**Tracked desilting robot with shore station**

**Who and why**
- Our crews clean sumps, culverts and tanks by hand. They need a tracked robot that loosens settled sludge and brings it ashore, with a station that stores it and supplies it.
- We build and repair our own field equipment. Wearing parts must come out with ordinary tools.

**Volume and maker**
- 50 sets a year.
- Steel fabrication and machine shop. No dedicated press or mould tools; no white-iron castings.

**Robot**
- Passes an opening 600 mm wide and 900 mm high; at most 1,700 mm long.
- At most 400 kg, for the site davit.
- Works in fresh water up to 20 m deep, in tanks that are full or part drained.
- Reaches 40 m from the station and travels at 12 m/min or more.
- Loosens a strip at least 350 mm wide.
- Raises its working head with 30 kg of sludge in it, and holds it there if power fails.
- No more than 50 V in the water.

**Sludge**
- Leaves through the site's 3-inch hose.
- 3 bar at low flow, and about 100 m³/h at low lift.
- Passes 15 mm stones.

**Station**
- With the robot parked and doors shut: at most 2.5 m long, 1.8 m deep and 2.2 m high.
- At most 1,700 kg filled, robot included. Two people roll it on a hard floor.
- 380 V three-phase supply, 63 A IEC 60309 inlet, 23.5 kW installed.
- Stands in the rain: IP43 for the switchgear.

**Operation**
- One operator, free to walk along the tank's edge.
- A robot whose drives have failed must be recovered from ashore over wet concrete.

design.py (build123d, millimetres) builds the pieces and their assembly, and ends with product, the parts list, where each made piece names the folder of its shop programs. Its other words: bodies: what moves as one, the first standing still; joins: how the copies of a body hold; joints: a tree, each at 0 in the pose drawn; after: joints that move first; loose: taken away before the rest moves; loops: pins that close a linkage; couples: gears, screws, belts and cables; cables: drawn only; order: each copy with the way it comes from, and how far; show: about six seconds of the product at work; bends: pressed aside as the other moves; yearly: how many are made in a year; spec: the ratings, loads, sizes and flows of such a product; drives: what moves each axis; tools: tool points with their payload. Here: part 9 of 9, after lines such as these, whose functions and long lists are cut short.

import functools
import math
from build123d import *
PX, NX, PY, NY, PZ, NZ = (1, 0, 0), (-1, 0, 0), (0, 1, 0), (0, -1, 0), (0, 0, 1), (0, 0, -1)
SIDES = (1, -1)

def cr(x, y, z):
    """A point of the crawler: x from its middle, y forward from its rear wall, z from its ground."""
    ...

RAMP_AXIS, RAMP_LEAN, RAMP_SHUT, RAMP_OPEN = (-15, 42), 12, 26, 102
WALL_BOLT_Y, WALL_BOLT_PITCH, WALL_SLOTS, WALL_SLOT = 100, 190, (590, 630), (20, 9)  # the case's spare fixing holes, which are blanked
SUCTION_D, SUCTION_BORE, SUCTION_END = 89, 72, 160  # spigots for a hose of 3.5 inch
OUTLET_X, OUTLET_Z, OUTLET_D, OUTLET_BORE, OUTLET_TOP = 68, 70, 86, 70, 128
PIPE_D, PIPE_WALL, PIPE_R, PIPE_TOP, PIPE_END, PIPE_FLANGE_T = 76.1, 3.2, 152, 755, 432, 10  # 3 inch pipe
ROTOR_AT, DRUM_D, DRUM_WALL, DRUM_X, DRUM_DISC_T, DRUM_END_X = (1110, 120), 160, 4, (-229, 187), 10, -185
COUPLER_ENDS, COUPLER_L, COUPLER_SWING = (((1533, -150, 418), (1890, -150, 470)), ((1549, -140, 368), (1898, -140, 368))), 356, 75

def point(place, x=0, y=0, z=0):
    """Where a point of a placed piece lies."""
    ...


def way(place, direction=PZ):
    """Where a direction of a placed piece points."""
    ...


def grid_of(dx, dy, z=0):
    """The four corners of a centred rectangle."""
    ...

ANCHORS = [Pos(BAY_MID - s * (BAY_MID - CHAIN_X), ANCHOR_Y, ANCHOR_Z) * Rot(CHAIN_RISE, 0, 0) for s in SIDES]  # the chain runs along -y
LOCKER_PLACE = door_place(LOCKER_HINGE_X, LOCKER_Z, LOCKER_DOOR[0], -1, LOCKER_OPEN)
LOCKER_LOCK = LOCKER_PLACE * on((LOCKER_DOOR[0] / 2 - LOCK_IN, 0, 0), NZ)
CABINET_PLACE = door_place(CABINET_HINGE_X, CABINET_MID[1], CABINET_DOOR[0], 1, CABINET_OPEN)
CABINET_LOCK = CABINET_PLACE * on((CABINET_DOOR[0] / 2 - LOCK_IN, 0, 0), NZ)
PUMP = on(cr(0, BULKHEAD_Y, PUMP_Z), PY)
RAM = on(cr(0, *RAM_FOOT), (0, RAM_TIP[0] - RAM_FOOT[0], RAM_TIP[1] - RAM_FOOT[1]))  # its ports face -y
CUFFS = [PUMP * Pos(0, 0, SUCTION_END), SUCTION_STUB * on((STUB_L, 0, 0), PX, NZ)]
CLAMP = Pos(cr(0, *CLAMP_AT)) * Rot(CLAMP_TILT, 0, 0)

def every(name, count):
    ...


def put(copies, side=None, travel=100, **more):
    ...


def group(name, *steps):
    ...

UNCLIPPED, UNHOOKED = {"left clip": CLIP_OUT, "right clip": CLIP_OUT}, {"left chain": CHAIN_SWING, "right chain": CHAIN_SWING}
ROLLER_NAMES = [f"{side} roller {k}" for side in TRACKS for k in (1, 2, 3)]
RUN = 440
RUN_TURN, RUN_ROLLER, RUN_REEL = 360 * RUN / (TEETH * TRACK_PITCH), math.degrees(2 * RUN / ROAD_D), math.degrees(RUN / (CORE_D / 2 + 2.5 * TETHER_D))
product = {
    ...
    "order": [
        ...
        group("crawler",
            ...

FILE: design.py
            group("wheel 1",
                put(["Track roller-1"]),
                put(["Wheel bearing outer-9", "Wheel bearing inner-9"], NX, 30),
                put(["Bearing spacer-1"], PX, 60),
                put(["Wheel bearing outer-1", "Wheel bearing inner-1"], PX, 30),
                put(["Wheel seal-1", "Seal sleeve-1"], PX, 20),
                put(["Wheel seal-9", "Seal sleeve-9"], NX, 20),
                put(["Axle-1"], NX, 120),
                put(["Axle ring-1"], PX, 30),
                put(["Axle collar-1"], PX, 30),
            ),
            put(["@wheel 1"], PX, 130),
            group("wheel 2",
                put(["Track roller-2"]),
                put(["Wheel bearing outer-10", "Wheel bearing inner-10"], NX, 30),
                put(["Bearing spacer-2"], PX, 60),
                put(["Wheel bearing outer-2", "Wheel bearing inner-2"], PX, 30),
                put(["Wheel seal-2", "Seal sleeve-2"], PX, 20),
                put(["Wheel seal-10", "Seal sleeve-10"], NX, 20),
                put(["Axle-2"], NX, 120),
                put(["Axle ring-2"], PX, 30),
                put(["Axle collar-2"], PX, 30),
            ),
            put(["@wheel 2"], PX, 130),
            group("wheel 3",
                put(["Track roller-3"]),
                put(["Wheel bearing outer-11", "Wheel bearing inner-11"], NX, 30),
                put(["Bearing spacer-3"], PX, 60),
                put(["Wheel bearing outer-3", "Wheel bearing inner-3"], PX, 30),
                put(["Wheel seal-3", "Seal sleeve-3"], PX, 20),
                put(["Wheel seal-11", "Seal sleeve-11"], NX, 20),
                put(["Axle-3"], NX, 120),
                put(["Axle ring-3"], PX, 30),
                put(["Axle collar-3"], PX, 30),
            ),
            put(["@wheel 3"], PX, 130),
            group("wheel 4",
                put(["Track roller-4"]),
                put(["Wheel bearing outer-12", "Wheel bearing inner-12"], PX, 30),
                put(["Bearing spacer-4"], NX, 60),
                put(["Wheel bearing outer-4", "Wheel bearing inner-4"], NX, 30),
                put(["Wheel seal-4", "Seal sleeve-4"], NX, 20),
                put(["Wheel seal-12", "Seal sleeve-12"], PX, 20),
                put(["Axle-4"], PX, 120),
                put(["Axle ring-4"], NX, 30),
                put(["Axle collar-4"], NX, 30),
            ),
            put(["@wheel 4"], NX, 130),
            group("wheel 5",
                put(["Track roller-5"]),
                put(["Wheel bearing outer-13", "Wheel bearing inner-13"], PX, 30),
                put(["Bearing spacer-5"], NX, 60),
                put(["Wheel bearing outer-5", "Wheel bearing inner-5"], NX, 30),
                put(["Wheel seal-5", "Seal sleeve-5"], NX, 20),
                put(["Wheel seal-13", "Seal sleeve-13"], PX, 20),
                put(["Axle-5"], PX, 120),
                put(["Axle ring-5"], NX, 30),
                put(["Axle collar-5"], NX, 30),
            ),
            put(["@wheel 5"], NX, 130),
            group("wheel 6",
                put(["Track roller-6"]),
                put(["Wheel bearing outer-14", "Wheel bearing inner-14"], PX, 30),
                put(["Bearing spacer-6"], NX, 60),
                put(["Wheel bearing outer-6", "Wheel bearing inner-6"], NX, 30),
                put(["Wheel seal-6", "Seal sleeve-6"], NX, 20),
                put(["Wheel seal-14", "Seal sleeve-14"], PX, 20),
                put(["Axle-6"], PX, 120),
                put(["Axle ring-6"], NX, 30),
                put(["Axle collar-6"], NX, 30),
            ),
            put(["@wheel 6"], NX, 130),
            group("wheel 7",
                put(["Idler-1"]),
                put(["Wheel bearing outer-15", "Wheel bearing inner-15"], NX, 30),
                put(["Bearing spacer-7"], PX, 60),
                put(["Wheel bearing outer-7", "Wheel bearing inner-7"], PX, 30),
                put(["Wheel seal-7", "Seal sleeve-7"], PX, 20),
                put(["Wheel seal-15", "Seal sleeve-15"], NX, 20),
                put(["Idler fork-1"], NY, 140),
                put(["Axle-7"], NX, 120),
                put(["Axle ring-7"], PX, 30),
                put(["Axle collar-7"], PX, 30),
            ),
            put(["@wheel 7"], PX, 130),
            group("wheel 8",
                put(["Idler-2"]),
                put(["Wheel bearing outer-16", "Wheel bearing inner-16"], PX, 30),
                put(["Bearing spacer-8"], NX, 60),
                put(["Wheel bearing outer-8", "Wheel bearing inner-8"], NX, 30),
                put(["Wheel seal-8", "Seal sleeve-8"], NX, 20),
                put(["Wheel seal-16", "Seal sleeve-16"], PX, 20),
                put(["Idler fork-2"], NY, 140),
                put(["Axle-8"], PX, 120),
                put(["Axle ring-8"], NX, 30),
                put(["Axle collar-8"], NX, 30),
            ),
            put(["@wheel 8"], NX, 130),
            put(["Inner axle bolt-1", "Inner axle bolt-2", "Inner axle bolt-3", "Inner axle bolt-7"], path=[[-27, 0, 0], [0, -40, 0], [0, 0, 300]]),
            put(["Inner axle bolt-4", "Inner axle bolt-5", "Inner axle bolt-6", "Inner axle bolt-8"], path=[[27, 0, 0], [0, -40, 0], [0, 0, 300]]),
            put(["Track plate-1"], PX, 20),
            put(["Track plate-2"], NX, 20),
            put(["Outer axle bolt-1", "Outer axle bolt-2", "Outer axle bolt-3", "Outer axle bolt-7", "Outer axle bolt-9"], PX, 30),
            put(["Outer axle bolt-4", "Outer axle bolt-5", "Outer axle bolt-6", "Outer axle bolt-8", "Outer axle bolt-10"], NX, 30),
            group("pump shaft",
                put(["Pump shaft-1"]),
                put(["Pump bearing outer-1", "Pump bearing inner-1"], PY, 130),
                put(["Pump bearing outer-2", "Pump bearing inner-2"], NY, 60),
                put(["Pump key-2"], PX, 20),
            ),
            group("pump",
                put(["Cartridge-1"]),
                put(["Pump lip seal-1"], NY, 100),
                put(["@pump shaft"], NY, 200),
                put(["Cartridge ring-1"], PY, 90),
                put(["Back plate-1"], PY, 90),
                put(every("Cartridge bolt", 4), NY, 110),
                put(["Filler screw-1"], PZ, 13),
                put(["Seal seat-1"], PY, 70),
                put(["Seal head-1"], PY, 60),
                put(["Pump key-1"], PX, 20),
                put(["Impeller-1"], PY, 60),
                put(["End washer-3"], PY, 20),
                put(["Lock washer-3"], PY, 20),
                put(["Hub bolt-3"], PY, 25),
                put(["Adaptor ring-1"], NY, 50),
                put(["Motor adaptor-1"], NY, 50),
                put(every("Bonded seal", 4), NY, 70),
                put(every("Adaptor screw", 4), NY, 70),
                put(["Coupling-1"], NY, 80),
            ),
            put(["@pump"], path=[[0, 180, 0], [0, 0, 300]]),
            put(["Casing gasket-1"], PY, 80),
            put(["Casing-1"], PY, 200),
            put(every("Casing bolt", 6), path=[[0, -300, 0], [0, 0, 300]]),
            group("pump motor",
                put(["Pump motor-1", "Pump motor shaft-1"]),
                put(["Pump key-3"], PX, 20),
                put(["Motor ring-1"], PY, 50),
            ),
            put(["@pump motor"], path=[[0, -60, 0], [0, 0, 300]]),
            put(["Pump motor screw-1", "Pump motor screw-2"], path=[[0, -160, 0], [0, 0, 300]]),
            put(["Pump fitting-1", "Pump fitting-2"], path=[[0, -30, 0], [0, 0, 300]]),
            put(["Motor pipe-1", "Motor pipe-2"], path=[[0, -30, 0], [0, 0, 300]]),
            group("arms",
                put(["Carrier floor-1"]),
                put(["Carrier front-1"], PY, 20),
                put(["Lift lug-1", "Lift lug-2"], PZ, 90),
                put(["Arm-1"], PX, 20),
                put(["Arm-2"], NX, 20),
                put(["Upright-1"], PZ, 90),
                put(["Pivot bush-1"], PX, 25),
                put(["Pivot bush-2"], NX, 25),
            ),
            put(["@arms"], PY, 250),
            put(["Pivot pin-1"], path=[[-39, 0, 0], [0, 20, 0], [0, 0, 300]]),
            put(["Pivot pin-2"], path=[[39, 0, 0], [0, 20, 0], [0, 0, 300]]),
            put(["Suction cuff-1"], PY, 200),
            put(["End washer-4", "End washer-5"], PZ, 200),
            put(["Pin bolt-1"], path=[[18, 0, 0], [0, 0, 200]]),
            put(["Pin bolt-2"], path=[[-18, 0, 0], [0, 0, 200]]),
            put(["Lift barrel-1", "Lift rod-1"], path=[[0, -120, 20], [0, 0, 400]]),
            put(["Pin spacer-1", "Pin spacer-2"], PZ, 300),
            put(["Tip pin-1"], PX, 300),
            put(["End washer-8", "End washer-9"], PZ, 300),
            put(["Pin bolt-5"], path=[[18, 0, 0], [0, 0, 300]]),
            put(["Pin bolt-6"], path=[[-18, 0, 0], [0, 0, 300]]),
            put(every("Tie stud", 4), PZ, 260),
            put(["Stud nut-1", "Stud nut-4"], path=[[0, 0, -22], [150, 0, 0]]),
            put(["Stud nut-2", "Stud nut-3"], path=[[0, 0, -22], [-150, 0, 0]]),
            # each endless track is hung on its sprocket and levered over the slackened idler
            put(["Track-1", "Track-2"], in_place="wound"),
            group("valve box",
                put(["Box shell-1"]),
                put(every("Board post", 4), path=[[0, 0, 20], [60, 0, 0], [0, 0, 300]]),
                put(["Box rib-1", "Box rib-2"], PZ, 290),
                put(["Rib tie-1"], PY, 60),
                put(["Box rear-1"], NY, 20),
                put(["Box front-1"], PY, 20),
                put(["Claw-1", "Claw-2"], PY, 20),
                put(["Claw-3", "Claw-4"], NY, 20),
                put(["Claw web-1", "Claw web-2"], PY, 80),
                put(["Claw web-3", "Claw web-4"], NY, 80),
                put(["Foot lug-1", "Foot lug-2", "Stay tab-1", "Lamp shelf-1", "Lamp shelf-2"], PY, 20),
                put(["Guard-1"], NY, 20),
                put(["Flare-1"], NY, 20),
                put(["Flare-2"], NY, 20),
                put(["Flare-3"], NY, 20),
                put(["Guard lip-1"], PZ, 20),
                put(["Clamp bar-1"], NY, 110),
                put(["Lifting eye-1", "Lifting eye-2"], PX, 20),
                put(["Lifting eye-3", "Lifting eye-4"], NX, 20),
                put(["Box rim-1"], PZ, 20),
                group("manifold",
                    put(["Manifold-1"]),
                    put(["Sequence valve-1", "Track valve-1", "Track valve-2", "Rotor valve-1", "Lock valve-1"], PZ, 20),
                    put(["Pump valve-1", "Valve-1"], PZ, 20),
                    put([*every("Pump valve screw", 4), *every("Valve screw", 12), *every("Lift valve screw", 4)], PZ, 125),
                    put(["Return relief-1"], NZ, 20),
                    put(every("Box fitting", 4), NZ, 20),
                    put(["Box fitting-5", "Box fitting-7"], PX, 20),
                    put(["Box fitting-6", "Box fitting-8"], NX, 20),
                    put(["Pump fitting-3", "Pump fitting-4"], NZ, 30),
                    put(["Pump fitting-5", "Pump fitting-6"], PY, 30),
                    put(["Gallery plug-1", "Gallery plug-2"], NY, 20),
                ),
                put(["Terminal board-1"], path=[[0, 0, 70], [120, 0, 0], [0, 0, 250]]),
                put(every("Board screw", 4), path=[[0, 0, 70], [120, 0, 0], [0, 0, 250]]),
                put(["Manifold gasket-1"], PZ, 320),
                put(every("Stop ring", 8), PZ, 320),
                put(["@manifold"], PZ, 380),
                put(every("Manifold seal", 8), NZ, 20),
                put(every("Manifold bolt", 8), NZ, 25),
                put(every("Box fitting", 12)[8:], PY, 20),
                put(["Main fitting-1", "Main fitting-2"], NY, 30),
                put(["Tether gland-1"], NY, 20),
                put(["Lamp gland-1", "Lamp gland-2"], PY, 20),
                put(["Bulkhead tail-1", "Bulkhead tail-2"], path=[[0, -50, 0], [-80, 0, 0], [0, 0, 200]]),
                put(["Bulkhead tail-3", "Bulkhead tail-4"], path=[[0, -20, 0], [0, 0, 200]]),
                put(["Main tail-1", "Main tail-2"], path=[[0, 30, 0], [0, 0, 100]]),
                put(["Tether gland nut-1"], path=[[0, 30, 0], [0, 0, 100]]),
                put(["Lamp gland nut-1", "Lamp gland nut-2"], path=[[0, -30, 0], [0, 0, 100]]),
                put(["Feed pipe-1", "Feed pipe-2"], path=[[0, 25, 0], [0, 0, 300]]),
                put(["Clamp jaw-1"], way(CLAMP, NZ), 130),
                put(["Clamp jaw-2"], way(CLAMP, NZ), 130),
                put(["Clamp cover-1"], way(CLAMP, NZ), 130),
                put(["Clamp bolt-1"], way(CLAMP, NZ), 130),
                put(["Lid gasket-1"], PZ, 20),
                put(every("Stop ring", 26)[8:], PZ, 20),
                put(["Lid-1"], PZ, 20),
                put(every("Lid bolt", 18), PZ, 35),
                put(["Work lamp-1", "Lamp glass-1"], PZ, 20),
                put(["Work lamp-2", "Lamp glass-2"], PZ, 20),
                put(["Manifold bolt-9", "Manifold bolt-10"], NZ, 25),
            ),
            put(["@valve box"], PZ, 320),
            put(["Stud nut-5", "Stud nut-6"], path=[[0, 0, 128], [0, 200, 0], [0, 0, 200]]),
            put(["Stud nut-7", "Stud nut-8"], path=[[0, 0, 128], [0, -300, 0]]),
            put(["Foot pin-1"], path=[[-60, 0, 0], [0, 150, 0], [0, 0, 400]]),
            put(["End washer-6"], path=[[10, 0, 0], [0, 150, 0], [0, 0, 400]]),
            put(["End washer-7"], path=[[-10, 0, 0], [0, 150, 0], [0, 0, 400]]),
            put(["Pin bolt-3"], path=[[18, 0, 0], [0, 150, 0], [0, 0, 400]]),
            put(["Pin bolt-4"], path=[[-18, 0, 0], [0, 150, 0], [0, 0, 400]]),
            put(["Lift elbow-1", "Lift elbow-2"], way(RAM, NY), 300),
            group("hood",
                put(["Hood-1"]),
                put(["Motor cheek-1"], PX, 20),
                put(["Bearing cheek-1"], NX, 20),
                put(["Cleat front-1"], PZ, 20),
                put(["Cleat-1", "Cleat-2"], PZ, 100),
                put(["Nozzle-1"], NY, 20),
                put(["Nozzle cap-1"], NY, 50),
                put(["Suction stub-1"], NY, 20),
                put(every("Skirt", 3), NY, 60),
                put(every("Skirt strip", 3), NY, 60),
                put(every("Skirt bolt", 6), NY, 70),
                put(every("Skirt nut", 6), path=[[0, 12, 0], [0, 0, -70]]),
                put(["Suction cuff-2"], way(CUFFS[1]), 50),
                group("drum",
                    put(["End disc-1"]),
                    put(["Journal-1"], NX, 80),
                    put(["Drum-1"], PX, 80),
                    put(["Drive disc-1"], PX, 20),
                    put(["Drum-2"], PX, 20),
                    put(["Flight-1"], PY, 100),
                    put(["Flight-2"], NY, 100),
                    put(["Flight-3"], PY, 100),
                    put(["Flight-4"], NY, 100),
                    put(["Flight-5"], PY, 100),
                    put(["Flight-6"], NY, 100),
                    put(["Flight-7"], PY, 100),
                    put(["Flight-8"], NY, 100),
                    put(["Flight-9"], PY, 100),
                    put(["Flight-10"], NY, 100),
                    put(["Flight-11"], PY, 100),
                    put(["Rotor hub-1"], PX, 240),
                    put(every("Hub pin", 6)[4:], PX, 230),
                    put(every("Rotor hub bolt", 4), PX, 230),
                    put(["Wear ring-1"], PX, 30),
                    put(["Ring pin-1"], PY, 45),
                    put(["Ring pin-2"], NY, 45),
                ),
                put(["@drum"], path=[[10, 0, 0], [0, 0, -260]]),
                group("pod",
                    put(["Pod-1"]),
                    put(["Pod plate-1"], NX, 20),
                    put(["Pod flange-1"], PX, 20),
                    put(["Rotor motor-1", "Rotor shaft-1"], PX, 290),
                    put(["Rotor motor screw-1", "Rotor motor screw-2"], PX, 240),
                    put(["Rotor key-1"], PY, 20),
                    put(["Rotor elbow-1", "Rotor elbow-2"], PX, 90),
                ),
                put(["@pod"], PX, 300),
                put(["Rotor tail-1", "Rotor tail-2"], PZ, 140),
                group("bearing cup",
                    put(["Bearing cup-1"]),
                    put(["Rotor bearing outer-1", "Rotor bearing inner-1"], PX, 40),
                    put(["Rotor seal-1", "Rotor sleeve-1"], PX, 20),
                    put(["Grease nipple-1"], NX, 12),
                ),
                put(["@bearing cup"], NX, 50),
                put(every("Cheek bolt", 6), PX, 17),
                put(every("Cheek bolt", 10)[6:], NX, 17),
            ),
            put(["@hood"], PY, 260),
            put(every("Hood bolt", 3), PY, 25),
            put(every("Shim", 4)[2:], PZ, 70),
            put(["Hood bolt-4"], PX, 25),
            put(["Hood bolt-5"], NX, 25),
            put(["Pipe gasket-1"], path=[[0, 0, 4], [0, 60, 0], [0, 0, 500]]),
            put(["Pipe washer-1"], PZ, 500),
            put(["Pipe washer-2"], path=[[0, 0, 4], [50, 0, 0], [0, 200, 0], [0, 0, 500]]),
            group("discharge pipe",
                put(["Discharge pipe-1"]),
                put(["Pipe flange-1"], NZ, 20),
                put(["Pipe stay-1"], NY, 40),
                put(["Hose bead-1"], NY, 20),
            ),
            put(["@discharge pipe"], path=[[0, 0, 12], [15, 0, 0], [0, 60, 0], [0, 0, 500]]),
            put(["Pillar bolt-9"], PZ, 500),

            put(["Pillar bolt-10"], path=[[0, 0, 28], [50, 0, 0], [0, 200, 0], [0, 0, 500]]),
            put(["Stay bolt-1"], path=[[0, 0, 20], [50, 0, 0], [0, 200, 0], [0, 0, 300]]),
        ),
        put(["@crawler"], PY, 1400),
        group("cabinet",
            put(["Cabinet wall-1"]),
            put(every("Boss", 4), NY, 260),
            put(["Cabinet top-1"], PZ, 20),
            put(["Cabinet floor-1"], NZ, 20),
            put(["Cabinet front-1"], NY, 20),
            put(["Cabinet lip-1"], NY, 20),
            put(["Cabinet lip-2"], NY, 20),
            put(["Cabinet hinge pin-1", "Cabinet hinge pin-2"], NY, 20),
            put(["Earth stud-1", "Earth stud-2"], path=[[0, 0, 60], [60, 0, 0], [0, -300, 0]]),
            put(every("Chain bolt", 5)[2:], NX, 30),
            put(every("Chain nut", 5)[2:], path=[[100, 0, 0], [0, -200, 0]]),
            *[put([f"Wall plug-{k}"], path=[[0, -30, 0], [-x / 4, 0, -z / 4], [0, -300, 0]]) for k, (x, z, _) in enumerate(grid_of(*WALL_SLOTS), 1)],
        ),
        put(["@cabinet"], NY, 300),
        put(every("Cabinet bolt", 4), path=[[0, 0, 60], [0, -300, 0]]),
        put(every("Cabinet gland", 5), path=[[0, 0, -150], [0, -300, 0]]),
        put(every("Gland nut", 5), path=[[0, 0, 60], [0, -300, 0]]),
        put(["Earth lug-1", "Earth lug-2"], path=[[0, 0, 60], [60, 0, 0], [0, -300, 0]]),
        put(["Earth nut-1", "Earth nut-2"], path=[[0, 0, 60], [60, 0, 0], [0, -300, 0]]),
        put(["Earth lug-4"], path=[[0, 30, 0], [0, 0, -150], [0, -300, 0]]),
        put(["Earth nut-4"], path=[[0, 30, 0], [0, 0, -150], [0, -300, 0]]),
        put(["Aerial-1"], path=[[0, 0, 5], [-80, 0, 0], [0, 300, 0]]),
        group("switchgear",
            put(["Mounting plate-1"]),
            put([*every("Long rail", 3), "Short rail-1", "Upper rail-1"], NY, 20),
            put(every("Rail screw", 10), NY, 20),
            put([*every("Long duct", 3), "Upper duct-1", "Upright duct-1"], NY, 60),
            put(every("Rail screw", 22)[12:], NY, 60),
            put(["Earth bar-1"], NY, 60),
            put(every("Rail screw", 12)[10:], NY, 60),
            put(every("Inlet nut", 26)[4:], PY, 20),
            put(["Main breaker-1", "Breaker lever-1"], NY, 130),
            put(["Transformer-1", "Transformer terminal-1", "Transformer terminal-2"], NY, 130),
            put(["Contactor-1", "Armature-1"], NY, 130),
            put(["Contactor-2", "Armature-2"], NY, 130),
            put(["Contactor-3", "Armature-3"], NY, 130),
            put(["Receiver-1", "Receiver terminal-1", "Receiver terminal-2"], NY, 130),
            put(["Small contactor-1", "Small armature-1"], NY, 130),
            put(["Small contactor-2", "Small armature-2"], NY, 130),
            put(["Small contactor-3", "Small armature-3"], NY, 130),
            put(["Relay socket-1", "Relay-1"], NY, 130),
            put(["Relay socket-2", "Relay-2"], NY, 130),
            put(["Relay socket-3", "Relay-3"], NY, 130),
            put(["Relay socket-4", "Relay-4"], NY, 130),
            put(["Relay socket-5", "Relay-5"], NY, 130),
            put(["Relay socket-6", "Relay-6"], NY, 130),
            put(["Relay socket-7", "Relay-7"], NY, 130),
            put(["Relay socket-8", "Relay-8"], NY, 130),
            put(["Relay socket-9", "Relay-9"], NY, 130),
            put(["Relay socket-10", "Relay-10"], NY, 130),
            put(["Relay socket-11", "Relay-11"], NY, 130),
            put(["Relay socket-12", "Relay-12"], NY, 130),
            put(["Relay socket-13", "Relay-13"], NY, 130),
            put(["Relay socket-14", "Relay-14"], NY, 130),
            put(["Power supply-1", *every("Fuse holder", 3), "Phase monitor-1", "Star-delta timer-1", "Stop relay-1", "Valve contactor-1", "Overload relay-1",
                "Overload relay-2", "Small overload relay-1", "Fan overload relay-1", "Terminal strip-1"], NY, 130),
            put([*every("Long duct cover", 3), "Upper duct cover-1", "Upright duct cover-1"], NY, 100),
        ),
        put(["@switchgear"], NY, 300),
        put(every("Plate screw", 4), NY, 300),
        group("cabinet door",
            put(["Cabinet door-1"]),
            put(["Cabinet hinge cap-1", "Cabinet hinge cap-2"], way(CABINET_PLACE, NX), 30),
            put(["Loom strip-1", "Short loom strip-1"], way(CABINET_PLACE), 30),
            put(["Earth stud-3"], (0.9903, -0.1392, 0), 30),
            put(["Earth lug-3"], (0.9903, -0.1392, 0), 30),
            put(["Earth nut-3"], (0.9903, -0.1392, 0), 30),
            put(["Cabinet lock-1", "Cabinet spindle-1"], way(CABINET_LOCK), 40),
            put(["Locker lock nut-2"], (0.9903, -0.1392, 0), 40),
            put(["Cabinet cam-1"], (0.9903, -0.1392, 0), 30),
            put(["Locker cam screw-2"], (0.9903, -0.1392, 0), 30),
            put(["Red lamp-1", *every("Green lamp", 4), *every("Push button", 4), "Stop button-1"], (-0.9903, 0.1392, 0), 70),
            put([*every("Lamp nut", 5), *every("Contact block", 5)], (0.9903, -0.1392, 0), 70),
        ),
        put(["@cabinet door"], path=[[0, 0, 22], [0, -100, 0]]),
        # each chain's end link is slipped over its pin
        put(["Ramp chain-1", "Ramp chain-2"], in_place="threaded"),
        put(["Chain clip-1", "Chain clip-2"], (0, -0.225, -0.9744), 60),
        put(["Chain bolt-1", "Chain bolt-2"], (0, -0.6428, 0.766), 30),
        put(["Chain nut-1"], path=[way(ANCHORS[0], (0, 0, -20)), [50, 0, 0], [0, -900, 0]]),
        put(["Chain nut-2"], path=[way(ANCHORS[1], (0, 0, -20)), [-50, 0, 0], [0, -900, 0]]),
        group("guide rollers",
            put(["Guide roller-1", "Roller spindle-1"]),
            put(["Roller bracket-1"], NX, 40),
            put(["Guide roller-2", "Roller spindle-2"], PX, 40),
            put(["Roller bracket-2"], PX, 40),
            put(["Spindle nut-1", "Spindle nut-2"], NX, 30),
            put(["Spindle nut-3", "Spindle nut-4"], PX, 30),
        ),
        put(["@guide rollers"], NY, 100),
        put(every("Bracket bolt", 4), PZ, 40),
        *[put([f"Shim-{k}"], path=[[0, 40, 0], [s * 100, 0, 0], [0, -200, 0]]) for k, s in enumerate(SIDES, 1)],
        put(every("Bracket nut", 4), NZ, 25),
        group("locker door",
            put(["Locker door-1"]),
            put(["Locker hinge cap-1", "Locker hinge cap-2"], way(LOCKER_PLACE, NX), 30),
            put(every("Gauge screw", 7)[3:], way(LOCKER_PLACE, NX), 20),
            put(every("Gauge nut", 7)[3:], path=[way(LOCKER_PLACE, (10, 0, 0)), way(LOCKER_PLACE, (0, 0, 40))]),
            put(["Locker lock-1", "Locker spindle-1"], way(LOCKER_LOCK), 40),
            put(["Locker lock nut-1"], (-0.9994, -0.0349, 0), 40),
            put(["Locker cam-1"], (-0.9994, -0.0349, 0), 30),
            put(["Locker cam screw-1"], (-0.9994, -0.0349, 0), 30),
        ),
        put(["@locker door"], PZ, 22),
        put(["Remote-1", "Remote levers-1"], NY, 200),
        # the panels close the station
        group("gauge panel",
            put(["Gauge panel-1"]),
            put(["Gauge case-1", "Gauge dial-1", "Gauge glass-1"], NY, 80),
            put(every("Gauge screw", 3), NY, 13),
            put(every("Gauge nut", 3), PY, 20),
        ),
        group("inlet panel",
            put(["Inlet panel-1"]),
            put(["Earth screw-1"], PY, 21),
            put(["Earth nut-6"], NY, 20),
            put(["Supply inlet-1"], PY, 80),
            put(every("Inlet screw", 4), PY, 17),
            put(every("Inlet nut", 4), NY, 20),
            put(["Earth lug-5"], NY, 20),
            put(["Earth nut-5"], NY, 20),
            group("inlet box",
                put(["Inlet box-1"]),
                put(["Cabinet gland-6"], NY, 20),
                put(["Gland nut-6"], PY, 130),
            ),
            put(["@inlet box"], NY, 60),
            put(every("Inlet screw", 8)[4:], PY, 17),
        ),
        put(["@gauge panel"], NY, 80),
        put(["@inlet panel"], PY, 160),
        put(["Vent panel-1"], NY, 60),
        put(["Fan panel-1", "Tank panel-1", "Drive panel-1"], PY, 60),
        put(["Side panel-1", "Side panel-2"], NX, 60),
        put(["Side panel-3", "Side panel-4"], PX, 60),
        put(every("Panel screw", 8), NY, 15),
        put(["Panel screw-9", "Panel screw-10", "Panel screw-11", "Panel screw-12", "Panel screw-13", "Panel screw-14", "Panel screw-15", "Panel screw-16",
            "Panel screw-17", "Panel screw-18", "Panel screw-19", "Panel screw-20", "Panel screw-37", "Panel screw-38", "Panel screw-39", "Panel screw-40"], PY, 15),
        put(every("Panel screw", 28)[20:], NX, 15),
        put(every("Panel screw", 36)[28:], PX, 15),
        # the crawler is coupled to its tether
        put(["Coupler-1", "Coupler-2"], NY, 60),
    ],
    "show": [
        {"move": UNCLIPPED, "seconds": 0.3},
        {"move": {**UNHOOKED, "coupler 1": COUPLER_SWING, "coupler 2": COUPLER_SWING}, "seconds": 0.6},
        {"move": {"ramp": RAMP_OPEN, "oil pump": 720}, "seconds": 1.2},
        {"move": {"head": 20, "oil pump": 1440}, "seconds": 1},
        {"move": {"travel": RUN, "right sprocket": RUN_TURN, "left sprocket": RUN_TURN, "reel": RUN_REEL, "head": 20, "oil pump": 2880,
            **dict.fromkeys(ROLLER_NAMES, RUN_ROLLER)}, "seconds": 2},
        {"move": {"head": 0, "rotor": 360, "impeller": 1440, "oil pump": 3600}, "seconds": 1},
        {"move": {"travel": 0, "right sprocket": 0, "left sprocket": 0, "reel": 0, "rotor": 1080, "impeller": 4320, "oil pump": 5040, **dict.fromkeys(ROLLER_NAMES, 0)},
            "seconds": 2},
    ],
    "bends": [[f"Chain clip-{k}", f"Catch pin-{k}"] for k in (1, 2)],
    "tools": [{"on": "Hood-1", "at": cr(0, *ROTOR_AT), "payload_kg": 30}],
    "spec": {
        "grams": 320000 + 1000000,
        "volts": 380, "watts": 23500,
        "ip": 43,  # the cabinet's, whose door has a lip and no gasket; the valve box is tight to 20 m of water
        "loads": [{"in": "Manifold-1", "bar": 180}, {"in": "Casing-1", "bar": 3}, {"joint": "reel", "newton_metres": 600}],
        "flows": [{"of": "water", "bar": 3, "in": point(PUMP, 0, 0, SUCTION_END - 5), "out": list(cr(OUTLET_X, PIPE_END + 5, PIPE_TOP)), "bore": 15}],
    },
}
